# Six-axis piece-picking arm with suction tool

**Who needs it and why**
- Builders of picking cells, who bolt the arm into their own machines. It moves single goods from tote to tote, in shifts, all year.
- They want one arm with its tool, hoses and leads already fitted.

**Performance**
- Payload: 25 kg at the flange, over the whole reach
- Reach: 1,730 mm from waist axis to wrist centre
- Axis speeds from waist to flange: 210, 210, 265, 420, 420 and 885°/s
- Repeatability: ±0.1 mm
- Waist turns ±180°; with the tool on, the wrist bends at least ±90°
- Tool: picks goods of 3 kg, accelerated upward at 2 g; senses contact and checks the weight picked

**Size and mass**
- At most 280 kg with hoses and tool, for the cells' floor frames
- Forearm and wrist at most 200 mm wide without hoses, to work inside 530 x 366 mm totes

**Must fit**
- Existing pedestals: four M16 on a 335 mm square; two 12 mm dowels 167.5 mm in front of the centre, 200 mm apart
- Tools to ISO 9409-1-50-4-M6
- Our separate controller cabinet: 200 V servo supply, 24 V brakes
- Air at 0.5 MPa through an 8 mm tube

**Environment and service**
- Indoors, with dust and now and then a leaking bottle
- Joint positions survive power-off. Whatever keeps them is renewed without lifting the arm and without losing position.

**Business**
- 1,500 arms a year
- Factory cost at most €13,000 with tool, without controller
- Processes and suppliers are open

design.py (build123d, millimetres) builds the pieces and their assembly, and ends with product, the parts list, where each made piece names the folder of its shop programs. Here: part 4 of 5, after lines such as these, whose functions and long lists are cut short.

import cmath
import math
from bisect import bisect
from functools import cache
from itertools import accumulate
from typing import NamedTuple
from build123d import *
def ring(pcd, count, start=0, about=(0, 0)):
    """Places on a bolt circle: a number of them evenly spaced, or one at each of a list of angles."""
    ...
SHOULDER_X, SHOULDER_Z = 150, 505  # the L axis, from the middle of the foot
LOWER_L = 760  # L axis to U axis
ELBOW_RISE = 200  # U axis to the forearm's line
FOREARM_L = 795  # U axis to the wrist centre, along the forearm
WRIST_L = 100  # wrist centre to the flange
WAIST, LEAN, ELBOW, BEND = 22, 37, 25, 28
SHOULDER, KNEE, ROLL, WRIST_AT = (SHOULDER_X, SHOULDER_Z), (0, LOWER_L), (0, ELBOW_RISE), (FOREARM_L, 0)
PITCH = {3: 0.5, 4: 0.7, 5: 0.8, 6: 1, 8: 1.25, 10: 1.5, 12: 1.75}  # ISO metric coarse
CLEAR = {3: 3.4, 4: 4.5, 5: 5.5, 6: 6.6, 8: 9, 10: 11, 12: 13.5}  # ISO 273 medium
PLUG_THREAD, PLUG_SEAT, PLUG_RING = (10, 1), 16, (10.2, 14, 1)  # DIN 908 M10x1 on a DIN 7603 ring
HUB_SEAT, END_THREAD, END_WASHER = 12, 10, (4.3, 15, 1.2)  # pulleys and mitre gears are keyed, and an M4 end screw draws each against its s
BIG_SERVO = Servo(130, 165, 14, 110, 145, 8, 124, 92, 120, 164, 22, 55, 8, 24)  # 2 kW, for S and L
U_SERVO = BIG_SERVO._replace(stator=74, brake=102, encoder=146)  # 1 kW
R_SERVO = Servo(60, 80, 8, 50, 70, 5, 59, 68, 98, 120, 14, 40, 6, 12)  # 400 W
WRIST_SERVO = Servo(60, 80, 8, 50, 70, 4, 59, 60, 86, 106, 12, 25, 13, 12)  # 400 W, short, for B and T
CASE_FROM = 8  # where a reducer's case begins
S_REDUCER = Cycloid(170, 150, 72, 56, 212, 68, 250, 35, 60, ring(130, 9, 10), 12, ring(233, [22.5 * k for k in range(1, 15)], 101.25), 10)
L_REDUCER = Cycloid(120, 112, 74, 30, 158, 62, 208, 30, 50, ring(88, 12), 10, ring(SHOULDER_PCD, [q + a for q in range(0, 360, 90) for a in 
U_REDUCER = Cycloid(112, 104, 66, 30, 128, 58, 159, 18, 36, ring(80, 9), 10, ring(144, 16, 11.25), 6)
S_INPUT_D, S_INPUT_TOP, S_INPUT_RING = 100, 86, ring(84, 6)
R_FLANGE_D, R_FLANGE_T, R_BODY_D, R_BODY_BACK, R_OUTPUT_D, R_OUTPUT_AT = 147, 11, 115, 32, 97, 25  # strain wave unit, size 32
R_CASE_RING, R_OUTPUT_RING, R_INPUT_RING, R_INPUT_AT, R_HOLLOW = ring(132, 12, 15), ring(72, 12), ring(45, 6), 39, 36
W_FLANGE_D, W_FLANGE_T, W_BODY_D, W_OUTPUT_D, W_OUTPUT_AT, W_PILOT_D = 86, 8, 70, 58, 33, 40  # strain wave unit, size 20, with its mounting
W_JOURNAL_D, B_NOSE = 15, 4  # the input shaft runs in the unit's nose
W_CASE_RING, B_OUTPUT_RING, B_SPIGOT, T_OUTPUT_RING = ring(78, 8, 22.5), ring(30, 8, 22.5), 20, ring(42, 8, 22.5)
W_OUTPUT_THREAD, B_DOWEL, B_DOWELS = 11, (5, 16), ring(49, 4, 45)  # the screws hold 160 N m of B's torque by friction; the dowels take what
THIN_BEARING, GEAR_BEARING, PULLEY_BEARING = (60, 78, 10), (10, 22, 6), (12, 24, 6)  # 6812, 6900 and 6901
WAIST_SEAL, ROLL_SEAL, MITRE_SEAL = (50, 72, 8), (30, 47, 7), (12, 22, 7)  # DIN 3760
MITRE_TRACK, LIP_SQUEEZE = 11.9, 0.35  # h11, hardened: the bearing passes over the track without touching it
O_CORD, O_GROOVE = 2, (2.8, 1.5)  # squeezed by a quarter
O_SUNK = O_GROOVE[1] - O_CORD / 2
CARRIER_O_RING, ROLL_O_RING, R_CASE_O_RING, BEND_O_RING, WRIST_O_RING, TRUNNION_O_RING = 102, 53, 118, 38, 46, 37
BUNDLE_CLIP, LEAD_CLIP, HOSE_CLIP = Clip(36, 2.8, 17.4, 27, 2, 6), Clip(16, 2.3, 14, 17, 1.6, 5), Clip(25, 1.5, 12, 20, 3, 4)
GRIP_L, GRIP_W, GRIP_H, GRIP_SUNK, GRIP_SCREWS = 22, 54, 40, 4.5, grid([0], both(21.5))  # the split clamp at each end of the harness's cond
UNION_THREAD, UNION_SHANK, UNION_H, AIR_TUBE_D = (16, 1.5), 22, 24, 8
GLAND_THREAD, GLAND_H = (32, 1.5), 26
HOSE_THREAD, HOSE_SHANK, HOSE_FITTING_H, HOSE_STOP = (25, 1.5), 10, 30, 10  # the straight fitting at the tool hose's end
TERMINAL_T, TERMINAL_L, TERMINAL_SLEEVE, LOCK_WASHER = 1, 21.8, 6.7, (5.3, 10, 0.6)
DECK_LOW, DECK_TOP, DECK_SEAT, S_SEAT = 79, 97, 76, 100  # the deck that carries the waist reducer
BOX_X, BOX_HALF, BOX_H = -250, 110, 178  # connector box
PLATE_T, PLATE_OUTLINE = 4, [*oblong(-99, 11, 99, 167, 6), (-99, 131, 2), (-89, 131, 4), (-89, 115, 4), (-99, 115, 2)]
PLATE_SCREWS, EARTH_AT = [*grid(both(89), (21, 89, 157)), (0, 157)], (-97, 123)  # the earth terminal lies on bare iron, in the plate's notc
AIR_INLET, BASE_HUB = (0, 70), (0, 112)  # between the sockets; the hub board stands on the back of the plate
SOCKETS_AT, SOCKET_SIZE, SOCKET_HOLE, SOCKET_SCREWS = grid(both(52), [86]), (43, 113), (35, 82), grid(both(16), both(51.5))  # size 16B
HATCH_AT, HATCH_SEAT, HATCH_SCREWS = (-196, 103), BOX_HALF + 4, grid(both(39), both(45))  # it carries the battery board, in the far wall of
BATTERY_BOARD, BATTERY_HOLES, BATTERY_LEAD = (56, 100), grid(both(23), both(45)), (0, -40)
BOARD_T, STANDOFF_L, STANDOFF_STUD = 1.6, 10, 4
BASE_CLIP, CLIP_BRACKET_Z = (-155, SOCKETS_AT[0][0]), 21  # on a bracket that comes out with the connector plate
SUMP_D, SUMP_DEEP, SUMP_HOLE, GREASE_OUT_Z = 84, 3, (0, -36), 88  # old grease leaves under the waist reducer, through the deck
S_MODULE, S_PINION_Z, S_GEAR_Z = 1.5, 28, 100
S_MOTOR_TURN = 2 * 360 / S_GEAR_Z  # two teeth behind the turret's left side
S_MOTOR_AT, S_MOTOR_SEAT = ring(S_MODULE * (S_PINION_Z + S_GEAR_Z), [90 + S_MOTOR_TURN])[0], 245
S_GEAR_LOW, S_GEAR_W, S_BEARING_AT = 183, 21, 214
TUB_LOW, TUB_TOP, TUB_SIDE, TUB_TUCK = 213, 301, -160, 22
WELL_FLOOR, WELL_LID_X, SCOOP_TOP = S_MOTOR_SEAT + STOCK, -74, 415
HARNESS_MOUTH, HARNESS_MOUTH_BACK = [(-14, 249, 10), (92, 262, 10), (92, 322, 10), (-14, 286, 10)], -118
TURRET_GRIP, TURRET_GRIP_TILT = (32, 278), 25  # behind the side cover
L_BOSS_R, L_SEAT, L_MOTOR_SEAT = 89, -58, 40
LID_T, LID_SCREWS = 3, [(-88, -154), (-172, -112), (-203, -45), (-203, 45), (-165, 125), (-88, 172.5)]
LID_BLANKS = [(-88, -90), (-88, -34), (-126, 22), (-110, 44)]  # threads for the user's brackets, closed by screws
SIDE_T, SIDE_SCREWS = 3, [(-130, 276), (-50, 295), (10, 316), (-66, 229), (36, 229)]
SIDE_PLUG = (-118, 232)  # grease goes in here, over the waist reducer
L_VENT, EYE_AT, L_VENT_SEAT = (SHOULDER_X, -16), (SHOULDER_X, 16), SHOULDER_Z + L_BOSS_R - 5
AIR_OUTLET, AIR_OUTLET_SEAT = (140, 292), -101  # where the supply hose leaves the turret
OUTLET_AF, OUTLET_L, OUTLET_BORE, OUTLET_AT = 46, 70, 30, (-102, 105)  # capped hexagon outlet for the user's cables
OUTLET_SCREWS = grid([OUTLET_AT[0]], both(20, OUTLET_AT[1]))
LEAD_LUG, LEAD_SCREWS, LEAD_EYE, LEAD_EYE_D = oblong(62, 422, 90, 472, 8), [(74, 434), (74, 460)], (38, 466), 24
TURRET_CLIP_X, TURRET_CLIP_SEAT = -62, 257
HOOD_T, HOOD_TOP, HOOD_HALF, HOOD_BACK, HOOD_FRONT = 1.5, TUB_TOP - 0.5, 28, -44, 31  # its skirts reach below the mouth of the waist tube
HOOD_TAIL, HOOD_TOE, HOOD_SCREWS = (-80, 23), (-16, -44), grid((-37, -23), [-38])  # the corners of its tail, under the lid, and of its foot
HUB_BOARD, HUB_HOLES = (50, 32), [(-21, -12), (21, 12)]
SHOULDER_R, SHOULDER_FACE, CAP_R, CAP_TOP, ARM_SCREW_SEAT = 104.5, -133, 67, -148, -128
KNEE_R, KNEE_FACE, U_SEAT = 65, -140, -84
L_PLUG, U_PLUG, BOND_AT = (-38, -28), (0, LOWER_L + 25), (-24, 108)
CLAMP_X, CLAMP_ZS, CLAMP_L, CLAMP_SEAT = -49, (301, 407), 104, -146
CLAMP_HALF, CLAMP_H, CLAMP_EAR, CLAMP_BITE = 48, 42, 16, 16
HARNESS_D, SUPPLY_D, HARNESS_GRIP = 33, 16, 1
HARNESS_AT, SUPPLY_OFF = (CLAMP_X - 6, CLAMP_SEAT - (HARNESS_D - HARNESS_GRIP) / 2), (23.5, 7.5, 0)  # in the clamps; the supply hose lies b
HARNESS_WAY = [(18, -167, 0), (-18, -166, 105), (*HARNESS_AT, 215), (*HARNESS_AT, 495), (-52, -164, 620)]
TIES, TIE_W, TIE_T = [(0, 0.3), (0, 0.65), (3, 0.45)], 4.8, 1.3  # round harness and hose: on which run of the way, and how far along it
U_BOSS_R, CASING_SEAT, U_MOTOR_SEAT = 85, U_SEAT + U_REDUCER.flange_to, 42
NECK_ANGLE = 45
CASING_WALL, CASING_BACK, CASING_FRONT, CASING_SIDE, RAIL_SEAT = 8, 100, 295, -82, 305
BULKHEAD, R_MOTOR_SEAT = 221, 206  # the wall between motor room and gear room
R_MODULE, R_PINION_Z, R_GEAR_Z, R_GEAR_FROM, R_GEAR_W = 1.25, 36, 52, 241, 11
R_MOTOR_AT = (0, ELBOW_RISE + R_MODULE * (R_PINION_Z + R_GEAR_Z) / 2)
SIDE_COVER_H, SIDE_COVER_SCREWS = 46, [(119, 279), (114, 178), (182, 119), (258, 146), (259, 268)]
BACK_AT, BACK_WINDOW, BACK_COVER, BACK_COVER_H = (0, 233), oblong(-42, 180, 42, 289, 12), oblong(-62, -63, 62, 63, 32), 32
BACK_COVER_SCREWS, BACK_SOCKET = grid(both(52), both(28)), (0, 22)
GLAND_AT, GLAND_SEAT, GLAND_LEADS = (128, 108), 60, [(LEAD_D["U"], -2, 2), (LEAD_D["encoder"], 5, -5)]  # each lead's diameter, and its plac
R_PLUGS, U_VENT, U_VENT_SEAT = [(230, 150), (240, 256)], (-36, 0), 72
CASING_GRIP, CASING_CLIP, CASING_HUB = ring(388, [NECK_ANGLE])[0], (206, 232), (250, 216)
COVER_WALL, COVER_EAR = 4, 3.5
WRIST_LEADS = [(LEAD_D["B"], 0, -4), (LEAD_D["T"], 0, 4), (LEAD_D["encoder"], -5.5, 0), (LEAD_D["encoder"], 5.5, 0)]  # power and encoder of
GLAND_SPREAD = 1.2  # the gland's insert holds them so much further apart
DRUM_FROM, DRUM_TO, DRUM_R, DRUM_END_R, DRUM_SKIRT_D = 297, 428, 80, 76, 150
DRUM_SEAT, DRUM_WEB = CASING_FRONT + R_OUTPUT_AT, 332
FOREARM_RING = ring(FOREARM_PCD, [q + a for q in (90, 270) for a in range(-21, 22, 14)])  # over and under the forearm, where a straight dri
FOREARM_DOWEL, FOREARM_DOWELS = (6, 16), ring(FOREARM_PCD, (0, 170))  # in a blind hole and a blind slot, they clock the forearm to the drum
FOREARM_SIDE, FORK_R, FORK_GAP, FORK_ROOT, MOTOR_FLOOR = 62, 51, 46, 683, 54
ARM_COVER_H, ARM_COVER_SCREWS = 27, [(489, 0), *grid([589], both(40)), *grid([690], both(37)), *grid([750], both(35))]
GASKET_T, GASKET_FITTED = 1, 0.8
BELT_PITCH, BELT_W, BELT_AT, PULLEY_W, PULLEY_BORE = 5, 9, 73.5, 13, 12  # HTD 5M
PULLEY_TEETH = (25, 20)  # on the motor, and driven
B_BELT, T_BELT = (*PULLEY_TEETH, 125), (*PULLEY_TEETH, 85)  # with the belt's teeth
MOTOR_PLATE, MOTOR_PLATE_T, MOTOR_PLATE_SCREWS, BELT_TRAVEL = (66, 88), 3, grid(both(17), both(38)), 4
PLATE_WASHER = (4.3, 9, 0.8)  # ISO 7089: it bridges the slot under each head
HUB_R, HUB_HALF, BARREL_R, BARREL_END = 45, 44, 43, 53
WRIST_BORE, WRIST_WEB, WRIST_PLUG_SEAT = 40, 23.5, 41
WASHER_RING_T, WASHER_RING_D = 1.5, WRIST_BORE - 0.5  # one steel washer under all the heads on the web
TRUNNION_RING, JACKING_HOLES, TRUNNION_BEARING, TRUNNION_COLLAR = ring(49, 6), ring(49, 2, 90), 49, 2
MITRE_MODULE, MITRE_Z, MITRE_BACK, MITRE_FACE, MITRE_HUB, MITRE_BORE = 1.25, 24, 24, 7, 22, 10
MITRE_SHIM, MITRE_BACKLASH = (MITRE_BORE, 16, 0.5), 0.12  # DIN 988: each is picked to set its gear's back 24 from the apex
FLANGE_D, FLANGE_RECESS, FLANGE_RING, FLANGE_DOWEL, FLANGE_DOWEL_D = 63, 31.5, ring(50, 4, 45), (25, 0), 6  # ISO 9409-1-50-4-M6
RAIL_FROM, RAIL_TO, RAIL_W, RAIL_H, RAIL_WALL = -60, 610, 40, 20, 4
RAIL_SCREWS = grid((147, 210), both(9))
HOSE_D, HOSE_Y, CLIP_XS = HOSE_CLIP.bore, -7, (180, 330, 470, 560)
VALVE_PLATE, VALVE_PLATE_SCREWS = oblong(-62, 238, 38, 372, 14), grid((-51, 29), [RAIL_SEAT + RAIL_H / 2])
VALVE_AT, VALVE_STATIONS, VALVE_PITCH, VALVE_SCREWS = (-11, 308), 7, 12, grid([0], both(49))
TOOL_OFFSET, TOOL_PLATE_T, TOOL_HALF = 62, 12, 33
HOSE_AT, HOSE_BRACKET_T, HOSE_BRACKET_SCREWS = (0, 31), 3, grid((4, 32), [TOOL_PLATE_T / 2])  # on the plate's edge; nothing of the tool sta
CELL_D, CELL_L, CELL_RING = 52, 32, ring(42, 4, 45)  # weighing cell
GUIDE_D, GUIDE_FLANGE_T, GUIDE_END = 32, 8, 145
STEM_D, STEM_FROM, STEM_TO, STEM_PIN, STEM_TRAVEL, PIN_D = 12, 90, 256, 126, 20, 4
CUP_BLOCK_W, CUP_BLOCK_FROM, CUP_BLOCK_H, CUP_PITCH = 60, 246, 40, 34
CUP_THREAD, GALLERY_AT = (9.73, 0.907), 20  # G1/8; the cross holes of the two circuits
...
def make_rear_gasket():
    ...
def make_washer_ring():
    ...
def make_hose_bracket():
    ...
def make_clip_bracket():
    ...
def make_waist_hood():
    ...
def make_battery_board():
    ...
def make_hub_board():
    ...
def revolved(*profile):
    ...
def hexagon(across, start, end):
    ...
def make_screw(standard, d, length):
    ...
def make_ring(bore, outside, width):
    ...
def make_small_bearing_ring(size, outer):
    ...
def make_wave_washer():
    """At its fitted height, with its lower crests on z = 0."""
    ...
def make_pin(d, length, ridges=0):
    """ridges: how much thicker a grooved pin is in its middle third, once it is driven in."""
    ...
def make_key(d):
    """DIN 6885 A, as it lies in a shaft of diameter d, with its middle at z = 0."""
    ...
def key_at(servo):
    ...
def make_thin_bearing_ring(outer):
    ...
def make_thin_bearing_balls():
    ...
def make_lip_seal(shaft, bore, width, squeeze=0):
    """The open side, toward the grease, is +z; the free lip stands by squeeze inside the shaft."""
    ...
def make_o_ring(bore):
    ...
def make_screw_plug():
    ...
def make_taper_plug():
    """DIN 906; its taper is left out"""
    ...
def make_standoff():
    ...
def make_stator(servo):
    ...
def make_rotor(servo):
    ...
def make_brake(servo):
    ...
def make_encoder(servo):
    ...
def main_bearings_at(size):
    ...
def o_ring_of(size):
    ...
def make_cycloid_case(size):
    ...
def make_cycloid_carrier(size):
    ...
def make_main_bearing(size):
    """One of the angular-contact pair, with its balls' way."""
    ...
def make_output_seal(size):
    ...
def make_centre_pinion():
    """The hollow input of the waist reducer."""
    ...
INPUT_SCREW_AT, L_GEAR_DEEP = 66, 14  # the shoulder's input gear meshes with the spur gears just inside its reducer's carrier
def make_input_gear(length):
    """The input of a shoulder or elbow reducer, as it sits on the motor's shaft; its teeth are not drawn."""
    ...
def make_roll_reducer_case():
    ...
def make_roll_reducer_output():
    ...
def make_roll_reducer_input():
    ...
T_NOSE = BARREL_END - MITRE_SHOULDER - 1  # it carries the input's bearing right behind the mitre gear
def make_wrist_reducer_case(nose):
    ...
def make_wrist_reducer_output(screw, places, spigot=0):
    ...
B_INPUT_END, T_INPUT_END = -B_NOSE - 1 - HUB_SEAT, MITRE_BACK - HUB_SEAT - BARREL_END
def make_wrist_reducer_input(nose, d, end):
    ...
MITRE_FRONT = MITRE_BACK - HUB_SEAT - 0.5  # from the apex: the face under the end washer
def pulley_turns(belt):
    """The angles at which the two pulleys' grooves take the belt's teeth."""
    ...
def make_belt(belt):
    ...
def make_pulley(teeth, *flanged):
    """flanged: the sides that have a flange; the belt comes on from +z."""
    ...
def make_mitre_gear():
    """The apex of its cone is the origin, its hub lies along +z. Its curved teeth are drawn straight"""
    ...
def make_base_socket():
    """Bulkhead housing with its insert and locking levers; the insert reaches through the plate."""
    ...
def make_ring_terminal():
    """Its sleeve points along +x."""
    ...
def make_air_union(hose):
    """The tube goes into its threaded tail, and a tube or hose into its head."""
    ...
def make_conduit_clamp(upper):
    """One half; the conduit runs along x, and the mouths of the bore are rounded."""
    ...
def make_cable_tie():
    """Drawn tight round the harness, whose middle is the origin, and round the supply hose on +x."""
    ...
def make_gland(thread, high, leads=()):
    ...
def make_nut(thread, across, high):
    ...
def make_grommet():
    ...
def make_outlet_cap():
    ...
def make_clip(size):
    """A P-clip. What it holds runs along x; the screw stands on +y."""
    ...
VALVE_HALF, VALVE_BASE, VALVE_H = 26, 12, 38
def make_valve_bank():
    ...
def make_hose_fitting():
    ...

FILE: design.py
def make_weighing_cell():
    r = CELL_D / 2
    with BuildPart() as cell:
        add(turned("Z", [(0, 0), (r, 0), (r, 11), (r - 3, 12), (r - 3, CELL_L - 12), (r, CELL_L - 11), (r, CELL_L), (0, CELL_L)]))
        add([rod("Z", 4, *span, at) for at in CELL_RING for span in ((0, 10), (CELL_L - 10, CELL_L))], mode=Mode.SUBTRACT)
    return cell.part


FITTING_H, CUP_H = 19, 31


def make_tube_fitting():
    with BuildPart() as fitting:
        add([rod("Z", 5, -4, 0), hexagon(12, 0, 16), rod("Z", 11, 16, FITTING_H)])
        add([rod("Z", 2.5, -4, 4), rod("Z", 6, 4, FITTING_H)], mode=Mode.SUBTRACT)
    return fitting.part


def make_cup_fitting():
    with BuildPart() as fitting:
        add([rod("Z", CUP_THREAD[0], -7.5, 0), hexagon(14, 0, 5), rod("Z", 8, 5, 11)])
        Hole(1.75)
    return fitting.part


def make_cup():
    outside = [(6, 5), (6, 11), (13.8, 16.6), (13.8, 17.9), (9.6, 23.5), (15, CUP_H)]
    return revolved(*outside, *[(r - 2, z) for r, z in outside[::-1]])


# ================================================================ where the links stand
BASE = Rot(0, 0, -WAIST)
TURRET = Location()
LOWER = Pos(SHOULDER_X, 0, SHOULDER_Z) * Rot(0, LEAN, 0)
CASING = LOWER * Pos(0, 0, LOWER_L) * Rot(0, ELBOW, 0)
UPPER = CASING * Pos(0, 0, ELBOW_RISE)
WRIST = UPPER * Pos(FOREARM_L, 0, 0) * Rot(0, BEND, 0)
TOOL = WRIST * Pos(WRIST_L, 0, 0) * Rot(0, 90, 0)
STEM = TOOL * Pos(TOOL_OFFSET, 0, 0)

S_UNIT, S_MOTOR = Pos(0, 0, S_SEAT), seat("+Z", S_MOTOR_SEAT, *S_MOTOR_AT, 90)
L_UNIT, L_MOTOR = LOWER * seat("-Y", L_SEAT), seat("+Y", L_MOTOR_SEAT, *SHOULDER)
U_UNIT, U_MOTOR = CASING * seat("+Y", U_SEAT), CASING * seat("+Y", U_MOTOR_SEAT, turn=180 - NECK_ANGLE)
L_CARRIER, U_CARRIER = seat("-Y", L_SEAT, *SHOULDER), LOWER * seat("+Y", U_SEAT, *KNEE)
R_UNIT, R_MOTOR = UPPER * seat("+X", CASING_FRONT), CASING * seat("-X", R_MOTOR_SEAT, *R_MOTOR_AT, -90)
S_ROTOR, R_ROTOR = S_MOTOR * Rot(0, 0, S_MOTOR_TURN + 180 / S_PINION_Z), R_MOTOR * Rot(0, 0, 180 / R_PINION_Z)
B_UNIT, B_OUTPUT, B_MOTOR = UPPER * seat("-Y", FOREARM_SIDE, *WRIST_AT), WRIST * seat("-Y", FOREARM_SIDE), UPPER * seat("-Y", MOTOR_FLOOR, *B_MOTOR_AT)
T_UNIT, T_MOTOR = WRIST * seat("+X", BARREL_END), UPPER * seat("+Y", -MOTOR_FLOOR, *T_MOTOR_AT)
TRUNNION = WRIST * seat("-Y", -HUB_HALF)
B_LOOP, T_LOOP = UPPER * seat("+Y", BELT_AT, *B_MOTOR_AT), UPPER * seat("-Y", -BELT_AT, *T_MOTOR_AT)
PULLEYS = [loop * Pos(x, 0, 0) * Rot(0, 0, turn) for loop, belt in ((B_LOOP, B_BELT), (T_LOOP, T_BELT)) for x, turn in zip((0, belt_centres(*belt)), pulley_turns(belt))]
B_ROTOR, B_INPUT, T_ROTOR = (at * Rot(0, 0, -turn) for at, turn in zip((B_MOTOR, B_UNIT, T_MOTOR), pulley_turns(B_BELT) + pulley_turns(T_BELT)))  # keys in the pulleys' keyways
SHAFT_TURN = pulley_turns(T_BELT)[1] + BEND
MITRES = [WRIST * seat("-Y", 0, turn=SHAFT_TURN), WRIST * seat("+X", 0, turn=180 / MITRE_Z - SHAFT_TURN)]
THIN_BEARINGS = [Pos(0, 0, S_BEARING_AT), UPPER * seat("-Y", -TRUNNION_BEARING, *WRIST_AT)]
HUB_ENDS = [*(at * Pos(0, 0, PULLEY_W / 2) for at in PULLEYS), *(at * seat("-Z", MITRE_FRONT) for at in MITRES)]
ARM_SIDES = [UPPER * seat(way, sense(way) * FOREARM_SIDE) for way in ("-Y", "+Y")]
PLATE_FACE, HATCH = BOX_X - PLATE_T, BASE * seat("+Y", HATCH_SEAT, *HATCH_AT)
BATTERY = BASE * seat("-Y", HATCH_SEAT + GASKET_FITTED - STANDOFF_L, *HATCH_AT)
HUBS = [BASE * seat("+X", BOX_X + STANDOFF_L, *BASE_HUB), CASING * seat("-Y", CASING_SIDE - STANDOFF_L, *CASING_HUB, -90)]
BUNDLE_CLIPS = [BASE * seat("+Z", CLIP_BRACKET_Z + PLATE_T, *BASE_CLIP), seat("+Z", TURRET_CLIP_SEAT, TURRET_CLIP_X, turn=180)]
WRIST_CLIP, ROLL_GLAND = CASING * seat("-Y", CASING_SIDE, *CASING_CLIP, -90), UPPER * seat("+X", DRUM_WEB + ROLL_COLLAR_T)
GRIPS = [seat("-Y", HARNESS_MOUTH_BACK, *TURRET_GRIP, TURRET_GRIP_TILT), CASING * seat("-Y", CASING_SIDE - GASKET_FITTED, *CASING_GRIP, NECK_ANGLE)]
TERMINALS = [BASE * seat("-X", CONNECTOR_SEAT, *EARTH_AT, 180), LOWER * seat("-Y", BOND_SEAT, *BOND_AT, 180)]
UNIONS = [BASE * seat("-X", PLATE_FACE, *AIR_INLET), seat("-Y", AIR_OUTLET_SEAT, *AIR_OUTLET)]
STANDOFFS = [board * Pos(*at, -STANDOFF_L) for board, holes in ((BATTERY, BATTERY_HOLES), (HUBS[0], HUB_HOLES), (HUBS[1], HUB_HOLES)) for at in holes]
PLUGS = [Pos(*L_VENT, L_VENT_SEAT), seat("-Y", TUB_SIDE, *SIDE_PLUG),
         LOWER * seat("-Y", CAP_TOP + 1, *L_PLUG), LOWER * seat("-Y", KNEE_FACE - 4, *U_PLUG),
         CASING * Pos(*U_VENT, U_VENT_SEAT), *(CASING * seat("-Y", CASING_SIDE, *at) for at in R_PLUGS),
         WRIST * seat("+Z", WRIST_PLUG_SEAT), WRIST * seat("-Z", -WRIST_PLUG_SEAT)]
OUTLET = seat("-Y", OUTLET_AT[1], OUTLET_AT[0], TUB_TOP + LID_T + OUTLET_AF / 2)
REAR = CASING * seat("-X", CASING_BACK - GASKET_FITTED, *BACK_AT)
VALVES = CASING * seat("-Y", -RAIL_W / 2 - PLATE_T, *VALVE_AT)
CUP_BLOCK = STEM * Pos(0, 0, CUP_BLOCK_FROM)
HOSE_FITTING = TOOL * seat("+Y", TOOL_HALF + HOSE_BRACKET_T, *HOSE_AT)
RAIL_TOP = RAIL_SEAT + RAIL_H
HOSE_Z = RAIL_TOP + HOSE_CLIP.middle


def tie_place(run, share):
    start, end = (Vector(at) for at in HARNESS_WAY[run:run + 2])
    way = (end - start).normalized()
    return LOWER * Plane(start + (end - start) * share, x_dir=Vector(SUPPLY_OFF) - way * way.dot(Vector(SUPPLY_OFF)), z_dir=way).location


class Screws(NamedTuple):
    body: str
    size: tuple  # standard, thread, length
    frame: Location
    way: str  # where the heads look
    level: float
    places: list = [(0, 0)]


# Cap screws are of class 12.9, in zinc flake. The earth terminals' screws have lock washers; all others go in with thread locker, the gallery and taper plugs with sealant.
CAP, BUTTON, PAN, SET = "ISO4762", "ISO7380", "ISO7045", "ISO4026"
BIG_RING = ring(BIG_SERVO.pcd, 4, 45)
SCREWS = {
    "Waist screw": Screws("base", (CAP, 12, 45), BASE, "-Z", DECK_SEAT, S_REDUCER.carrier_ring),
    "Connector plate screw": Screws("base", (CAP, 5, 12), BASE, "-X", PLATE_FACE, PLATE_SCREWS),
    "Earth screw": Screws("base", (CAP, 5, 12), TERMINALS[0], "+Z", TERMINAL_T + LOCK_WASHER[2]),
    "Clip bracket screw": Screws("base", (CAP, 5, 10), BASE, "-X", PLATE_FACE, CLIP_LEG_PLACES),
    "Base clip screw": Screws("base", (BUTTON, 6, 8), BUNDLE_CLIPS[0], "+Z", BUNDLE_CLIP.foot, [(0, BUNDLE_CLIP.reach)]),
    "Socket screw": Screws("base", (CAP, 4, 8), BASE, "-X", PLATE_FACE - 4, SOCKET_PLACES),
    "Battery board screw": Screws("base", (PAN, 3, 6), BATTERY, "+Z", BOARD_T, BATTERY_HOLES),
    "Hatch screw": Screws("base", (CAP, 5, 12), HATCH, "+Z", GASKET_FITTED + PLATE_T, HATCH_SCREWS),
    "Base hub screw": Screws("base", (PAN, 3, 6), HUBS[0], "+Z", BOARD_T, HUB_HOLES),
    "Turret screw": Screws("turret", (CAP, 10, 45), S_UNIT, "-Z", S_REDUCER.flange_from, S_REDUCER.case_ring),
    "Centre gear screw": Screws("S input", (CAP, 6, 20), TURRET, "+Z", S_GEAR_LOW + S_GEAR_W - 7, S_INPUT_RING),
    "S motor screw": Screws("turret", (CAP, 8, 30), S_MOTOR, "+Z", BIG_SERVO.thick, BIG_RING),
    "Waist pinion screw": Screws("S rotor", (CAP, 8, 20), S_MOTOR, "-Z", -BIG_SERVO.reach - 1 - S_PINION.washer[2]),
    "Lid screw": Screws("turret", (BUTTON, 5, 10), TURRET, "+Z", TUB_TOP + LID_T, LID_SCREWS),
    "Outlet screw": Screws("turret", (CAP, 5, 10), TURRET, "-Z", TUB_TOP, OUTLET_SCREWS),
    "Side cover screw": Screws("turret", (BUTTON, 5, 10), TURRET, "-Y", TUB_SIDE - SIDE_T, SIDE_SCREWS),
    "Turret clip screw": Screws("turret", (BUTTON, 6, 12), BUNDLE_CLIPS[1], "+Z", BUNDLE_CLIP.foot, [(0, BUNDLE_CLIP.reach)]),
    "Turret conduit screw": Screws("turret", (CAP, 4, 45), GRIPS[0], "+Z", GRIP_H - GRIP_SUNK, GRIP_SCREWS),
    "Hood screw": Screws("turret", (BUTTON, 5, 10), TURRET, "+Z", WELL_FLOOR + HOOD_T, HOOD_SCREWS),
    "Blanking screw": Screws("turret", (BUTTON, 4, 6), TURRET, "+Z", TUB_TOP + LID_T, LID_BLANKS),
    "Lead bracket screw": Screws("turret", (CAP, 5, 12), TURRET, "+Y", L_MOTOR_SEAT + PLATE_T, LEAD_SCREWS),
    "L carrier screw": Screws("turret", (CAP, 10, 80), L_CARRIER, "+Z", L_REDUCER.length - L_REDUCER.sunk, L_REDUCER.carrier_ring),
    "L motor screw": Screws("turret", (CAP, 8, 30), L_MOTOR, "+Z", BIG_SERVO.thick, BIG_RING),
    "L input screw": Screws("L rotor", (CAP, 8, 30), L_MOTOR, "-Z", -INPUT_SCREW_AT),
    "Shoulder screw": Screws("lower arm", (CAP, 6, 35), LOWER, "-Y", ARM_SCREW_SEAT, L_REDUCER.case_ring),
    "Clamp screw": Screws("lower arm", (CAP, 6, 25), LOWER, "-Y", CLAMP_SEAT - CLAMP_EAR, CLAMP_HOLES),
    "Bonding screw": Screws("lower arm", (CAP, 5, 12), TERMINALS[1], "+Z", TERMINAL_T + LOCK_WASHER[2]),
    "U carrier screw": Screws("lower arm", (CAP, 10, 80), U_CARRIER, "+Z", U_REDUCER.length - U_REDUCER.sunk, U_REDUCER.carrier_ring),
    "Elbow screw": Screws("casing", (CAP, 6, 30), U_UNIT, "-Z", U_REDUCER.flange_from, U_REDUCER.case_ring),
    "U motor screw": Screws("casing", (CAP, 8, 30), U_MOTOR, "+Z", U_SERVO.thick, BIG_RING),
    "U input screw": Screws("U rotor", (CAP, 8, 30), U_MOTOR, "-Z", -INPUT_SCREW_AT),
    "R motor screw": Screws("casing", (CAP, 5, 16), R_MOTOR, "+Z", R_SERVO.thick, ring(R_SERVO.pcd, 4, 45)),
    "Roll pinion screw": Screws("R rotor", (CAP, 5, 12), R_MOTOR, "-Z", -R_SERVO.reach - 1 - R_PINION.washer[2]),
    "Roll gear screw": Screws("R input", (CAP, 4, 20), UPPER, "-X", R_GEAR_FROM, R_INPUT_RING),
    "R reducer screw": Screws("casing", (CAP, 5, 20), R_UNIT, "+Z", R_FLANGE_T, R_CASE_RING),
    "Casing conduit screw": Screws("casing", (CAP, 4, 45), GRIPS[1], "+Z", GRIP_H - GRIP_SUNK, GRIP_SCREWS),
    "Lead clip screw": Screws("casing", (BUTTON, 5, 8), WRIST_CLIP, "+Z", LEAD_CLIP.foot, [(0, LEAD_CLIP.reach)]),
    "Casing hub screw": Screws("casing", (PAN, 3, 6), HUBS[1], "+Z", BOARD_T, HUB_HOLES),
    "Casing cover screw": Screws("casing", (CAP, 5, 12), CASING, "-Y", CASING_SIDE - GASKET_FITTED - COVER_EAR, SIDE_COVER_SCREWS),
    "Rear cover screw": Screws("casing", (CAP, 5, 12), REAR, "+Z", COVER_EAR, BACK_COVER_SCREWS),
    "Rail screw": Screws("casing", (CAP, 6, 16), CASING, "+Z", RAIL_SEAT + RAIL_WALL, RAIL_SCREWS),
    "Clip screw": Screws("casing", (BUTTON, 4, 8), CASING, "+Z", RAIL_TOP + HOSE_CLIP.foot, CLIP_SCREWS),
    "Valve plate screw": Screws("casing", (CAP, 4, 8), CASING, "+Y", RAIL_WALL - RAIL_W / 2, VALVE_PLATE_SCREWS),
    "Valve screw": Screws("casing", (CAP, 4, 16), VALVES, "+Z", VALVE_BASE, VALVE_SCREWS),
    "Drum screw": Screws("forearm", (CAP, 5, 20), UPPER, "+X", DRUM_WEB, R_OUTPUT_RING),
    "Forearm screw": Screws("forearm", (CAP, 6, 25), UPPER, "+X", FOREARM_FLANGE, FOREARM_RING),
    "B reducer screw": Screws("forearm", (CAP, 4, 16), B_UNIT, "-Z", 0, W_CASE_RING),
    "B motor screw": Screws("forearm", (CAP, 4, 10), B_MOTOR, "-Z", -MOTOR_PLATE_T, WRIST_MOTOR_RING),
    "B plate screw": Screws("forearm", (CAP, 4, 12), B_MOTOR, "-Z", -MOTOR_PLATE_T - PLATE_WASHER[2], MOTOR_PLATE_SCREWS),
    "T motor screw": Screws("forearm", (CAP, 4, 10), T_MOTOR, "-Z", -MOTOR_PLATE_T, WRIST_MOTOR_RING),
    "T plate screw": Screws("forearm", (CAP, 4, 12), T_MOTOR, "-Z", -MOTOR_PLATE_T - PLATE_WASHER[2], MOTOR_PLATE_SCREWS),
    "Near cover screw": Screws("forearm", (CAP, 4, 12), UPPER, "-Y", -FOREARM_SIDE - GASKET_FITTED - COVER_EAR, ARM_COVER_SCREWS),
    "Far cover screw": Screws("forearm", (CAP, 4, 12), UPPER, "+Y", FOREARM_SIDE + GASKET_FITTED + COVER_EAR, ARM_COVER_SCREWS),
    "B rotor end screw": Screws("B rotor", (BUTTON, 4, 10), HUB_ENDS[0], "+Z", END_WASHER[2]),
    "B input end screw": Screws("B input", (BUTTON, 4, 10), HUB_ENDS[1], "+Z", END_WASHER[2]),
    "T rotor end screw": Screws("T rotor", (BUTTON, 4, 10), HUB_ENDS[2], "+Z", END_WASHER[2]),

    "Shaft pulley end screw": Screws("mitre shaft", (BUTTON, 4, 10), HUB_ENDS[3], "+Z", END_WASHER[2]),
    "Shaft gear end screw": Screws("mitre shaft", (BUTTON, 4, 10), HUB_ENDS[4], "+Z", END_WASHER[2]),
    "T input end screw": Screws("T input", (BUTTON, 4, 10), HUB_ENDS[5], "+Z", END_WASHER[2]),
    "B output screw": Screws("wrist", (CAP, 5, 16), WRIST, "-Y", WRIST_WEB - WASHER_RING_T, B_OUTPUT_RING),
    "Trunnion screw": Screws("wrist", (CAP, 4, 20), TRUNNION, "+Z", TRUNNION_END - 5, TRUNNION_RING),
    "T reducer screw": Screws("wrist", (CAP, 4, 16), T_UNIT, "+Z", W_FLANGE_T, W_CASE_RING),
    "Flange screw": Screws("flange", (CAP, 4, 12), WRIST, "+X", WRIST_L - 8, T_OUTPUT_RING),
    "Tool screw": Screws("flange", (CAP, 6, 12), TOOL, "+Z", 4.5, FLANGE_RING),
    "Hose bracket screw": Screws("flange", (CAP, 5, 12), TOOL, "+Y", TOOL_HALF + HOSE_BRACKET_T, HOSE_BRACKET_SCREWS),
    "Cell screw": Screws("flange", (CAP, 4, 16), TOOL, "-Z", 4.5, CELL_PLACES),
    "Guide screw": Screws("flange", (CAP, 4, 16), TOOL, "+Z", GUIDE_FROM + GUIDE_FLANGE_T, CELL_PLACES),
    "Stem screw": Screws("stem", (CAP, 6, 30), CUP_BLOCK, "+Z", CUP_BLOCK_H - 10),
    "Gallery plug": Screws("stem", (SET, 5, 5), CUP_BLOCK, "+Y", CUP_BLOCK_W / 2, GALLERIES),
}


def screws(name):
    group = SCREWS[name]
    return [group.frame * seat(group.way, group.level, *at) * make_screw(*group.size) for at in group.places]


if __name__ == "__main__":
    big_motor = [make(BIG_SERVO) for make in (make_stator, make_rotor, make_brake, make_encoder)]
    wrist_motor = [make(WRIST_SERVO) for make in (make_stator, make_rotor, make_brake, make_encoder)]
    thin_bearing = make_thin_bearing_ring(True), make_thin_bearing_ring(False), make_thin_bearing_balls()
    mitre_gear, motor_key, motor_o_ring = make_mitre_gear(), make_key(BIG_SERVO.shaft), make_o_ring(BIG_SERVO.pilot + 5)
    forearm_dowel, bend_dowel = make_pin(*FOREARM_DOWEL), make_pin(*B_DOWEL)
    pulley_key, mitre_key, end_washer, mitre_shim = make_key(PULLEY_BORE), make_key(MITRE_BORE), make_ring(*END_WASHER), make_ring(*MITRE_SHIM)
    hub_board, standoff, screw_plug, plug_ring, base_socket = make_hub_board(), make_standoff(), make_screw_plug(), make_ring(*PLUG_RING), make_base_socket()
    carrier_o_ring, roll_o_ring = make_o_ring(CARRIER_O_RING), make_o_ring(ROLL_O_RING)
    clamp, forearm_cover, gasket, motor_plate, hose_clip = make_harness_clamp(), make_forearm_cover(), make_cover_gasket(), make_motor_plate(), make_clip(HOSE_CLIP)
    tube_fitting, cup_fitting, cup = make_tube_fitting(), make_cup_fitting(), make_cup()
    bundle_clip, terminal, lock_washer, socket_nut, cable_tie = make_clip(BUNDLE_CLIP), make_ring_terminal(), make_ring(*LOCK_WASHER), make_nut(16, 20, 3.5), make_cable_tie()
    conduit_clamp = make_conduit_clamp(False), make_conduit_clamp(True)
    main_bearing = {axis: make_main_bearing(size) for axis, size in (("S", S_REDUCER), ("L", L_REDUCER), ("U", U_REDUCER))}
    assembly = Compound(children=[
        BASE * make_base(),  # Base-1
        Pos(0, 0, DECK_SEAT) * make_waist_tube(),  # Waist tube-1
        BASE * seat("+X", CONNECTOR_SEAT - GASKET_T) * make_connector_gasket(),  # Connector gasket-1
        BASE * seat("+X", PLATE_FACE) * make_connector_plate(),  # Connector plate-1
        BASE * seat("-X", PLATE_FACE, *SOCKETS_AT[0]) * base_socket,  # Power socket-1
        BASE * seat("-X", PLATE_FACE, *SOCKETS_AT[1]) * base_socket,  # Signal socket-1
        UNIONS[0] * make_air_union(AIR_TUBE_D),  # Air inlet-1
        *[at * terminal for at in TERMINALS],  # Earth terminal
        *[at * Pos(0, 0, TERMINAL_T) * lock_washer for at in TERMINALS],  # Lock washer
        *[at * bundle_clip for at in BUNDLE_CLIPS],  # Bundle clip
        BASE * seat("-Y", GREASE_OUT_Y + 1, 0, GREASE_OUT_Z) * make_taper_plug(),  # Taper plug-1
        BASE * Pos(0, 0, CLIP_BRACKET_Z) * make_clip_bracket(),  # Clip bracket-1
        HATCH * make_hatch_gasket(),  # Hatch gasket-1
        HATCH * Pos(0, 0, GASKET_FITTED) * make_battery_hatch(),  # Battery hatch-1
        BATTERY * make_battery_board(),  # Battery board-1
        *[at * standoff for at in STANDOFFS],  # Standoff
        *[at * plug_ring for at in PLUGS],  # Plug ring
        *[at * Pos(0, 0, PLUG_RING[2]) * screw_plug for at in PLUGS],  # Screw plug
        *[at * Pos(0, 0, O_SUNK) * carrier_o_ring for at in (S_UNIT, L_CARRIER, U_CARRIER)],  # Carrier O-ring

        TURRET * make_turret(),  # Turret-1
        BASE * S_UNIT * make_cycloid_carrier(S_REDUCER),  # S reducer carrier-1
        S_UNIT * make_cycloid_case(S_REDUCER),  # S reducer case-1
        *[S_UNIT * Pos(0, 0, z) * main_bearing["S"] for z in main_bearings_at(S_REDUCER)],  # S main bearing
        S_UNIT * Pos(0, 0, CASE_FROM) * make_output_seal(S_REDUCER),  # S output seal-1
        S_UNIT * make_centre_pinion(),  # S reducer input-1
        S_UNIT * Pos(0, 0, S_REDUCER.flange_to - O_SUNK) * make_o_ring(o_ring_of(S_REDUCER)),  # S reducer O-ring-1
        Pos(0, 0, S_GEAR_LOW) * make_centre_gear(),  # Centre gear-1
        *[at * thin_bearing[0] for at in THIN_BEARINGS],  # Thin bearing outer ring
        *[at * thin_bearing[1] for at in THIN_BEARINGS],  # Thin bearing inner ring
        *[at * thin_bearing[2] for at in THIN_BEARINGS],  # Thin bearing balls
        seat("-Z", S_MOTOR_SEAT - 1) * make_lip_seal(*WAIST_SEAL),  # Waist seal-1
        *[at * big_motor[0] for at in (S_MOTOR, L_MOTOR)],  # 2 kW stator
        *[at * big_motor[1] for at in (S_ROTOR, L_MOTOR)],  # 2 kW rotor
        *[at * big_motor[2] for at in (S_MOTOR, L_MOTOR)],  # 2 kW brake
        *[at * big_motor[3] for at in (S_MOTOR, L_MOTOR)],  # 2 kW encoder
        *[at * Pos(0, 0, key_at(BIG_SERVO)) * motor_key for at in (S_ROTOR, L_MOTOR, U_MOTOR)],  # Motor key
        *[at * Pos(0, 0, O_SUNK) * motor_o_ring for at in (S_MOTOR, L_MOTOR, U_MOTOR)],  # Motor O-ring
        S_ROTOR * make_waist_pinion(),  # Waist pinion-1
        S_MOTOR * seat("-Z", -BIG_SERVO.reach - 1) * make_ring(CLEAR[8], *S_PINION.washer[1:]),  # Waist pinion washer-1
        UNIONS[1] * make_air_union(SUPPLY_D),  # Hose union-1
        *[at * conduit_clamp[0] for at in GRIPS],  # Conduit clamp base
        *[at * conduit_clamp[1] for at in GRIPS],  # Conduit clamp cap
        *[at * hub_board for at in HUBS],  # Hub board
        TURRET * make_waist_hood(),  # Waist hood-1
        Pos(0, 0, TUB_TOP) * make_turret_lid(),  # Turret lid-1
        OUTLET * make_cable_outlet(),  # Cable outlet-1
        OUTLET * Pos(0, 0, OUTLET_L / 2) * make_outlet_cap(),  # Outlet cap-1
        seat("-Y", TUB_SIDE) * make_turret_side_cover(),  # Turret side cover-1
        seat("-Y", L_MOTOR_SEAT + PLATE_T) * make_lead_bracket(),  # Lead bracket-1
        seat("+Y", L_MOTOR_SEAT, *LEAD_EYE) * make_grommet(),  # Grommet-1

        LOWER * make_lower_arm(),  # Lower arm-1
        L_CARRIER * make_cycloid_carrier(L_REDUCER),  # L reducer carrier-1
        L_UNIT * make_cycloid_case(L_REDUCER),  # L reducer case-1
        *[L_UNIT * Pos(0, 0, z) * main_bearing["L"] for z in main_bearings_at(L_REDUCER)],  # L main bearing
        L_UNIT * Pos(0, 0, CASE_FROM) * make_output_seal(L_REDUCER),  # L output seal-1
        L_MOTOR * make_input_gear(L_MOTOR_SEAT - L_SEAT + L_GEAR_DEEP),  # L input gear-1
        L_UNIT * Pos(0, 0, L_REDUCER.flange_to - O_SUNK) * make_o_ring(o_ring_of(L_REDUCER)),  # L reducer O-ring-1
        *[LOWER * seat("-Y", CLAMP_SEAT, *at) * clamp for at in CLAMP_PLACES],  # Harness clamp
        *[tie_place(*at) * cable_tie for at in TIES],  # Cable tie

        CASING * make_casing(),  # Casing-1
        U_CARRIER * make_cycloid_carrier(U_REDUCER),  # U reducer carrier-1
        U_UNIT * make_cycloid_case(U_REDUCER),  # U reducer case-1
        *[U_UNIT * Pos(0, 0, z) * main_bearing["U"] for z in main_bearings_at(U_REDUCER)],  # U main bearing
        U_UNIT * Pos(0, 0, CASE_FROM) * make_output_seal(U_REDUCER),  # U output seal-1
        U_MOTOR * make_input_gear(U_MOTOR_SEAT - U_SEAT - 2),  # U input gear-1
        U_UNIT * Pos(0, 0, U_REDUCER.flange_to - O_SUNK) * make_o_ring(o_ring_of(U_REDUCER)),  # U reducer O-ring-1
        U_MOTOR * make_stator(U_SERVO),  # 1 kW stator-1
        U_MOTOR * make_rotor(U_SERVO),  # 1 kW rotor-1
        U_MOTOR * make_brake(U_SERVO),  # 1 kW brake-1
        U_MOTOR * make_encoder(U_SERVO),  # 1 kW encoder-1
        R_MOTOR * make_stator(R_SERVO),  # 400 W stator-1
        R_ROTOR * make_rotor(R_SERVO),  # 400 W rotor-1
        R_MOTOR * make_brake(R_SERVO),  # 400 W brake-1
        R_MOTOR * make_encoder(R_SERVO),  # 400 W encoder-1
        R_ROTOR * Pos(0, 0, key_at(R_SERVO)) * make_key(R_SERVO.shaft),  # Roll key-1
        R_ROTOR * make_roll_pinion(),  # Roll pinion-1
        R_MOTOR * seat("-Z", -R_SERVO.reach - 1) * make_ring(CLEAR[5], *R_PINION.washer[1:]),  # Roll pinion washer-1
        UPPER * seat("+X", R_GEAR_FROM) * make_roll_gear(),  # Roll gear-1
        R_UNIT * make_roll_reducer_case(),  # R reducer case-1
        R_UNIT * make_roll_reducer_output(),  # R reducer output-1
        R_UNIT * make_roll_reducer_input(),  # R reducer input-1
        R_UNIT * Pos(0, 0, O_SUNK) * make_o_ring(R_CASE_O_RING),  # R reducer O-ring-1
        *[at * roll_o_ring for at in (R_MOTOR * Pos(0, 0, O_SUNK), R_UNIT * Pos(0, 0, R_OUTPUT_AT - O_SUNK))],  # Roll O-ring
        UPPER * seat("+X", BULKHEAD - ROLL_SEAL[2] - 1) * make_lip_seal(*ROLL_SEAL),  # Roll seal-1
        WRIST_CLIP * make_clip(LEAD_CLIP),  # Lead clip-1
        CASING * seat("+Y", GLAND_SEAT, *GLAND_AT) * make_gland(GLAND_THREAD[0], GLAND_H, GLAND_LEADS),  # Motor lead gland-1
        CASING * seat("-Y", CASING_SIDE) * make_casing_gasket(),  # Casing gasket-1
        CASING * seat("-Y", CASING_SIDE - GASKET_FITTED) * make_casing_cover(),  # Casing cover-1
        REAR * Pos(0, 0, -GASKET_FITTED) * make_rear_gasket(),  # Rear gasket-1
        REAR * make_rear_cover(),  # Rear cover-1
        REAR * Pos(*BACK_SOCKET, BACK_COVER_H) * make_gland(16, 16),  # Valve socket-1
        *[at * socket_nut for at in (REAR * seat("-Z", BACK_COVER_H - COVER_WALL, *BACK_SOCKET), UNIONS[0] * seat("-Z", -PLATE_T))],  # Socket nut

        UPPER * make_drum(),  # Drum-1
        UPPER * seat("-X", DRUM_WEB) * make_roll_tube(),  # Roll tube-1
        ROLL_GLAND * make_gland(GLAND_THREAD[0], GLAND_H, [(d, y * GLAND_SPREAD, z * GLAND_SPREAD) for d, y, z in WRIST_LEADS]),  # Wrist lead gland-1
        *[UPPER * seat("+X", DRUM_TO - FOREARM_DOWEL[1] / 2, *at) * forearm_dowel for at in FOREARM_DOWELS],  # Forearm dowel
        UPPER * make_forearm(),  # Forearm-1
        *[at * gasket for at in ARM_SIDES],  # Cover gasket
        *[at * Pos(0, 0, GASKET_FITTED) * forearm_cover for at in ARM_SIDES],  # Forearm cover
        *[at * wrist_motor[0] for at in (B_MOTOR, T_MOTOR)],  # Wrist stator
        *[at * wrist_motor[1] for at in (B_ROTOR, T_ROTOR)],  # Wrist rotor
        *[at * wrist_motor[2] for at in (B_MOTOR, T_MOTOR)],  # Wrist brake
        *[at * wrist_motor[3] for at in (B_MOTOR, T_MOTOR)],  # Wrist encoder
        *[at * Pos(0, 0, -MOTOR_PLATE_T) * motor_plate for at in (B_MOTOR, T_MOTOR)],  # Motor plate
        *[at * seat("-Z", -MOTOR_PLATE_T, *place) * make_ring(*PLATE_WASHER) for at in (B_MOTOR, T_MOTOR) for place in MOTOR_PLATE_SCREWS],  # Plate washer
        *[at * make_pulley(PULLEY_TEETH[0], -1, 1) for at in PULLEYS[::2]],  # Large pulley
        *[at * make_pulley(PULLEY_TEETH[1], -1) for at in PULLEYS[1::2]],  # Small pulley
        *[at * Pos(0, 0, (HUB_SEAT - PULLEY_W) / 2) * pulley_key for at in PULLEYS],  # Pulley key
        *[at * end_washer for at in HUB_ENDS],  # End washer
        B_LOOP * make_belt(B_BELT),  # B belt-1
        T_LOOP * make_belt(T_BELT),  # T belt-1
        B_UNIT * make_wrist_reducer_case(B_NOSE),  # B reducer case-1
        B_OUTPUT * make_wrist_reducer_output(5, B_OUTPUT_RING, B_SPIGOT),  # B reducer output-1
        B_INPUT * make_wrist_reducer_input(B_NOSE, PULLEY_BORE, B_INPUT_END),  # B reducer input-1

        WRIST * make_wrist_housing(),  # Wrist housing-1
        TRUNNION * make_trunnion(),  # Trunnion-1
        TRUNNION * Rot(0, 0, SHAFT_TURN) * make_mitre_shaft(),  # Mitre shaft-1
        *[B_OUTPUT * Pos(*at, W_OUTPUT_AT - B_DOWEL[1] / 2) * bend_dowel for at in B_DOWELS],  # Bend dowel
        WRIST * seat("-Y", WRIST_WEB) * make_washer_ring(),  # Washer ring-1
        B_OUTPUT * Pos(0, 0, W_OUTPUT_AT - O_SUNK) * make_o_ring(BEND_O_RING),  # Bend O-ring-1
        T_UNIT * Pos(0, 0, O_SUNK) * make_o_ring(WRIST_O_RING),  # Wrist O-ring-1
        TRUNNION * Pos(0, 0, TRUNNION_GROOVE_AT) * make_o_ring(TRUNNION_O_RING),  # Trunnion O-ring-1
        TRUNNION * seat("-Z", MITRE_SEAL_AT) * make_lip_seal(*MITRE_SEAL, LIP_SQUEEZE),  # Mitre seal-1
        TRUNNION * Pos(0, 0, MITRE_SEAL_AT) * make_wave_washer(),  # Wave washer-1
        TRUNNION * Pos(0, 0, -TRUNNION_NOSE) * make_small_bearing_ring(GEAR_BEARING, True),  # Shaft bearing outer ring-1
        TRUNNION * Pos(0, 0, -TRUNNION_NOSE) * make_small_bearing_ring(GEAR_BEARING, False),  # Shaft bearing inner ring-1
        TRUNNION * Pos(0, 0, PULLEY_BEARING_AT) * make_small_bearing_ring(PULLEY_BEARING, True),  # Pulley bearing outer ring-1
        TRUNNION * Pos(0, 0, PULLEY_BEARING_AT) * make_small_bearing_ring(PULLEY_BEARING, False),  # Pulley bearing inner ring-1
        *[at * Pos(0, 0, MITRE_BACK) * mitre_shim for at in MITRES],  # Mitre shim
        *[at * Pos(0, 0, MITRE_BACK - HUB_SEAT / 2) * mitre_key for at in MITRES],  # Mitre key
        *[at * mitre_gear for at in MITRES],  # Mitre gear
        T_UNIT * make_wrist_reducer_case(T_NOSE),  # T reducer case-1
        T_UNIT * make_wrist_reducer_output(4, T_OUTPUT_RING),  # T reducer output-1
        T_UNIT * Rot(0, 0, 180 / MITRE_Z - SHAFT_TURN) * make_wrist_reducer_input(T_NOSE, MITRE_BORE, T_INPUT_END),  # T reducer input-1
        WRIST * seat("+X", FLANGE_FROM, turn=-90) * make_tool_flange(),  # Tool flange-1

        CASING * Pos(0, 0, RAIL_SEAT) * make_rail(),  # Rail-1
        *[CASING * Pos(x, HOSE_Y, RAIL_TOP) * hose_clip for x in CLIP_XS],  # Hose clip
        CASING * seat("-Y", -RAIL_W / 2) * make_valve_plate(),  # Valve plate-1
        VALVES * make_valve_bank(),  # Valve bank-1
        TOOL * Pos(*FLANGE_DOWEL, -6) * make_pin(FLANGE_DOWEL_D, 12),  # Tool dowel-1
        TOOL * make_tool_plate(),  # Tool plate-1
        TOOL * seat("-Y", TOOL_HALF + HOSE_BRACKET_T) * make_hose_bracket(),  # Hose bracket-1
        HOSE_FITTING * make_hose_fitting(),  # Hose fitting-1
        HOSE_FITTING * seat("-Z", -HOSE_BRACKET_T) * make_nut(HOSE_THREAD[0], 30, 5),  # Hose nut-1
        STEM * Pos(0, 0, TOOL_PLATE_T) * make_weighing_cell(),  # Weighing cell-1
        STEM * Pos(0, 0, GUIDE_FROM) * make_stem_guide(),  # Stem guide-1
        STEM * Pos(0, 0, GUIDE_FROM) * make_stem_spring(),  # Stem spring-1
        STEM * Pos(0, 0, STEM_FROM) * make_stem(),  # Stem-1
        STEM * seat("+Y", -15, 0, STEM_PIN) * make_pin(PIN_D, 30, ridges=0.05),  # Cross pin-1
        CUP_BLOCK * make_cup_block(),  # Cup block-1
        *[CUP_BLOCK * seat("-Z", 0, *at) * tube_fitting for at in PORT_PLACES],  # Tube fitting
        *[CUP_BLOCK * Pos(*at, CUP_BLOCK_H) * cup_fitting for at in CUP_PLACES],  # Cup fitting
        *[CUP_BLOCK * Pos(*at, CUP_BLOCK_H) * cup for at in CUP_PLACES],  # Suction cup

        *screws("Waist screw"),  # Waist screw
        *screws("Connector plate screw"),  # Connector plate screw
        *screws("Earth screw"),  # Earth screw
        *screws("Clip bracket screw"),  # Clip bracket screw
        *screws("Base clip screw"),  # Base clip screw
        *screws("Socket screw"),  # Socket screw
        *screws("Battery board screw"),  # Battery board screw
        *screws("Hatch screw"),  # Hatch screw
        *screws("Base hub screw"),  # Base hub screw
        *screws("Turret screw"),  # Turret screw
        *screws("Centre gear screw"),  # Centre gear screw
        *screws("S motor screw"),  # S motor screw
        *screws("Waist pinion screw"),  # Waist pinion screw
        *screws("Lid screw"),  # Lid screw
        *screws("Outlet screw"),  # Outlet screw
        *screws("Side cover screw"),  # Side cover screw
        *screws("Turret clip screw"),  # Turret clip screw
        *screws("Turret conduit screw"),  # Turret conduit screw
        *screws("Hood screw"),  # Hood screw
        *screws("Blanking screw"),  # Blanking screw
        *screws("Lead bracket screw"),  # Lead bracket screw
        *screws("L carrier screw"),  # L carrier screw
        *screws("L motor screw"),  # L motor screw
        *screws("L input screw"),  # L input screw
        *screws("Shoulder screw"),  # Shoulder screw
        *screws("Clamp screw"),  # Clamp screw
        *screws("Bonding screw"),  # Bonding screw
        *screws("U carrier screw"),  # U carrier screw
        *screws("Elbow screw"),  # Elbow screw
        *screws("U motor screw"),  # U motor screw
        *screws("U input screw"),  # U input screw
        *screws("R motor screw"),  # R motor screw
        *screws("Roll pinion screw"),  # Roll pinion screw
        *screws("Roll gear screw"),  # Roll gear screw
        *screws("R reducer screw"),  # R reducer screw
        *screws("Casing conduit screw"),  # Casing conduit screw
        *screws("Lead clip screw"),  # Lead clip screw
        *screws("Casing hub screw"),  # Casing hub screw
        *screws("Casing cover screw"),  # Casing cover screw
        *screws("Rear cover screw"),  # Rear cover screw
        *screws("Rail screw"),  # Rail screw
        *screws("Clip screw"),  # Clip screw
        *screws("Valve plate screw"),  # Valve plate screw
        *screws("Valve screw"),  # Valve screw
        *screws("Drum screw"),  # Drum screw
        *screws("Forearm screw"),  # Forearm screw
        *screws("B reducer screw"),  # B reducer screw
        *screws("B motor screw"),  # B motor screw
        *screws("B plate screw"),  # B plate screw
        *screws("T motor screw"),  # T motor screw
        *screws("T plate screw"),  # T plate screw
        *screws("Near cover screw"),  # Near cover screw
        *screws("Far cover screw"),  # Far cover screw
        *screws("B rotor end screw"),  # B rotor end screw
        *screws("B input end screw"),  # B input end screw
        *screws("T rotor end screw"),  # T rotor end screw
        *screws("Shaft pulley end screw"),  # Shaft pulley end screw
        *screws("Shaft gear end screw"),  # Shaft gear end screw
        *screws("T input end screw"),  # T input end screw
        *screws("B output screw"),  # B output screw
        *screws("Trunnion screw"),  # Trunnion screw
        *screws("T reducer screw"),  # T reducer screw
        *screws("Flange screw"),  # Flange screw
        *screws("Tool screw"),  # Tool screw
        *screws("Hose bracket screw"),  # Hose bracket screw
        *screws("Cell screw"),  # Cell screw
        *screws("Guide screw"),  # Guide screw
        *screws("Stem screw"),  # Stem screw
        *screws("Gallery plug"),  # Gallery plug
    ])

    # ------------------------------------------------------------ pieces
    WHITE, IRON, ALLOY, STEEL, GEAR_STEEL = "white paint", "cast iron", "aluminium A356", "steel C45", "case-hardening steel 16MnCr5"
    SHEET, PLATE = "steel DC01", "mild steel S235"

    # The links of A356 come from the foundry solution treated and aged to T6, before they are machined.
    MADE = {
        "Base": (IRON, WHITE), "Turret": (IRON, WHITE), "Lower arm": (ALLOY, WHITE), "Casing": (ALLOY, WHITE), "Drum": (ALLOY, WHITE), "Forearm": (ALLOY, WHITE),
        "Wrist housing": (ALLOY, WHITE), "Casing cover": (ALLOY, WHITE), "Rear cover": (ALLOY, WHITE), "Forearm cover": (ALLOY, WHITE),
        "Harness clamp": ("aluminium 6063-T6", WHITE), "Cable outlet": ("aluminium 6061-T6", WHITE),
        "Connector plate": (PLATE, WHITE), "Turret lid": (SHEET, WHITE), "Turret side cover": (SHEET, WHITE), "Lead bracket": (PLATE, WHITE),
        "Motor plate": (SHEET, "zinc steel"), "Valve plate": (PLATE, "black paint"), "Battery hatch": (PLATE, WHITE), "Clip bracket": (PLATE, "zinc steel"),
        "Waist hood": (SHEET, "black paint"), "Hose bracket": (SHEET, "black paint"), "Washer ring": (STEEL, "blackened steel"),
        "Centre gear": (GEAR_STEEL, "bright steel"), "Waist pinion": (GEAR_STEEL, "bright steel"), "Roll gear": (GEAR_STEEL, "bright steel"),
        "Roll pinion": (GEAR_STEEL, "bright steel"), "Waist tube": (STEEL, "blackened steel"), "Roll tube": (STEEL, "blackened steel"),
        "Trunnion": (STEEL, "blackened steel"), "Mitre shaft": (STEEL, "blackened steel"), "Tool flange": (STEEL, "nickel"),
        "Rail": ("aluminium 6063-T6", "aluminium"), "Tool plate": ("aluminium 6061-T6", "black anodised"), "Stem guide": ("aluminium 6061-T6", "black anodised"),
        "Cup block": ("aluminium 6061-T6", "black anodised"), "Stem": (STEEL, "blackened steel"), "Stem spring": ("spring steel", "bright steel"),
        "Connector gasket": ("rubber NBR", "black rubber"), "Casing gasket": ("rubber NBR", "black rubber"), "Rear gasket": ("rubber NBR", "black rubber"),
        "Cover gasket": ("rubber NBR", "black rubber"), "Hatch gasket": ("rubber NBR", "black rubber"), "Battery board": ("FR4", "green"), "Hub board": ("FR4", "green"),
    }

    def threads(size, places, start, end, male=False):
        d, pitch = size if isinstance(size, tuple) else (size, PITCH[size])
        return [{"male": male, "d": d, "pitch": pitch, "from": [*at, start], "to": [*at, end]} for at in places]

    def bought(name, material, finish, grams, tapped=(), **more):
        return {"bought": name, "material": material, "finish": finish, "grams": grams, **({"threads": list(tapped)} if tapped else {}), **more}

    def motor(kind, servo, rating, grams):
        name = f"AC servo motor 200 V, {rating}, with oil seal, 24 V brake and absolute encoder"
        flange = threads(servo.screw, WRIST_MOTOR_RING, 0, servo.thick) if servo is WRIST_SERVO else ()
        shaft = threads(servo.screw, MIDDLE, -servo.reach, 2.6 * servo.screw - servo.reach)
        return {f"{kind} stator": bought(name, "steel", "black paint", 0.55 * grams, flange), f"{kind} rotor": bought(name, "steel", "bright steel", 0.22 * grams, shaft),
                f"{kind} brake": bought(name, "steel", "black paint", 0.19 * grams), f"{kind} encoder": bought(name, "plastic", "black plastic", 0.04 * grams)}

    def cycloid(axis, size, name, grams, case_threads=(), carrier_threads=()):
        return {f"{axis} reducer case": bought(name, "alloy steel", WHITE, grams[0], case_threads),
                f"{axis} reducer carrier": bought(name, "alloy steel", "grey steel", grams[1], carrier_threads),
                f"{axis} main bearing": bought(name, "bearing steel", "ground steel", grams[2]),
                f"{axis} output seal": bought(name, "rubber FKM", "brown rubber", grams[3]),
                f"{axis} reducer O-ring": {"bought": f"ORING {o_ring_of(size)}x{O_CORD}"}}

    MIDDLE = [(0, 0)]
    S_NAME, L_NAME, U_NAME = ("hollow cycloidal reducer, 35.75 to 1, 980 N m, bore 56", "cycloidal reducer, 140 to 1, 1000 N m, with input gear",
                              "cycloidal reducer, 105 to 1, 412 N m, with input gear")
    R_NAME = "strain wave reducer, hollow unit size 32, 50 to 1, 76 N m"
    B_NAME, T_NAME = (f"strain wave reducer, sealed high-torque shaft unit size 20, oil-filled, to 10000 rpm, {rating}"
                      for rating in ("100 to 1, 52 N m rated, 107 N m peak", "50 to 1, 33 N m rated, 73 N m peak"))
    THIN_NAME, CUP_NAME = "thin section ball bearing 6812-2RS C3, 60 x 78 x 10", "bellows suction cup 30 mm, 1.5 folds, nitrile, G1/8 male"

    pieces = {
        **{name: {"folder": name.lower().replace(" ", "_"), "material": material, "finish": finish} for name, (material, finish) in MADE.items()},
        **{name: {"bought": "{} M{}x{}".format(*group.size), "finish": "zinc steel"} for name, group in SCREWS.items()},
        **motor("2 kW", BIG_SERVO, "2 kW, 9.5 N m, to 5000 rpm, IP67 plugs", 11000), **motor("1 kW", U_SERVO, "1 kW, 4.8 N m, to 5000 rpm, IP67 plugs", 8000),
        **motor("400 W", R_SERVO, "400 W, 1.27 N m, to 6000 rpm", 1700), **motor("Wrist", WRIST_SERVO, "400 W, short frame, 1.27 N m, to 6000 rpm", 1600),
        **cycloid("S", S_REDUCER, S_NAME, (9700, 8400, 320, 25), carrier_threads=threads(12, S_REDUCER.carrier_ring, 0, 24)),
        **cycloid("L", L_REDUCER, L_NAME, (5560, 4550, 245, 19), case_threads=threads(6, L_REDUCER.case_ring, L_REDUCER.flange_to, L_REDUCER.flange_from)),
        **cycloid("U", U_REDUCER, U_NAME, (1960, 3530, 228, 18)),
        "S reducer input": bought(S_NAME, "alloy steel", "bright steel", 750, threads(6, S_INPUT_RING, S_INPUT_TOP, S_INPUT_TOP - 10)),
        "L input gear": bought(L_NAME, "alloy steel", "bright steel", 390),
        "U input gear": bought(U_NAME, "alloy steel", "bright steel", 430),
        "R reducer case": bought(R_NAME, "alloy steel", "grey steel", 3060),
        "R reducer output": bought(R_NAME, "bearing steel", "bright steel", 900, threads(5, R_OUTPUT_RING, R_OUTPUT_AT, R_OUTPUT_AT - 10)),
        "R reducer input": bought(R_NAME, "alloy steel", "bright steel", 400, threads(4, R_INPUT_RING, -R_INPUT_AT, 6 - R_INPUT_AT)),
        "B reducer case": bought(B_NAME, "alloy steel", "grey steel", 530),
        "B reducer input": bought(B_NAME, "alloy steel", "bright steel", 170, threads(4, MIDDLE, B_INPUT_END, B_INPUT_END + END_THREAD)),
        "B reducer output": bought(B_NAME, "bearing steel", "bright steel", 330, threads(5, B_OUTPUT_RING, W_OUTPUT_AT, W_OUTPUT_AT - W_OUTPUT_THREAD)),
        "T reducer case": bought(T_NAME, "alloy steel", WHITE, 700),
        "T reducer input": bought(T_NAME, "alloy steel", "bright steel", 200, threads(4, MIDDLE, T_INPUT_END, T_INPUT_END + END_THREAD)),
        "T reducer output": bought(T_NAME, "bearing steel", "bright steel", 325, threads(4, T_OUTPUT_RING, W_OUTPUT_AT, W_OUTPUT_AT - W_OUTPUT_THREAD)),
        "Thin bearing outer ring": bought(THIN_NAME, "bearing steel", "ground steel", 49), "Thin bearing inner ring": bought(THIN_NAME, "bearing steel", "ground steel", 43),
        "Thin bearing balls": bought(THIN_NAME, "bearing steel", "bright steel", 12),
        "Shaft bearing outer ring": {"bought": "BEARING 6900"}, "Shaft bearing inner ring": {"bought": "BEARING 6900"},
        "Pulley bearing outer ring": {"bought": "BEARING 6901"}, "Pulley bearing inner ring": {"bought": "BEARING 6901"},
        "Mitre seal": bought("rotary shaft seal 12 x 22 x 7, type A, fkm, for 0.5 bar", "rubber FKM", "brown rubber", 4),
        "Waist seal": bought("rotary shaft seal 50 x 72 x 8, type A, nbr", "rubber NBR", "black rubber", 37),
        "Roll seal": bought("rotary shaft seal 30 x 47 x 7, type A, nbr", "rubber NBR", "black rubber", 16),
        **{f"{name} O-ring": {"bought": f"ORING {bore}x{O_CORD}"}
           for name, bore in (("Motor", BIG_SERVO.pilot + 5), ("Carrier", CARRIER_O_RING), ("Roll", ROLL_O_RING), ("R reducer", R_CASE_O_RING),
                              ("Bend", BEND_O_RING), ("Wrist", WRIST_O_RING), ("Trunnion", TRUNNION_O_RING))},
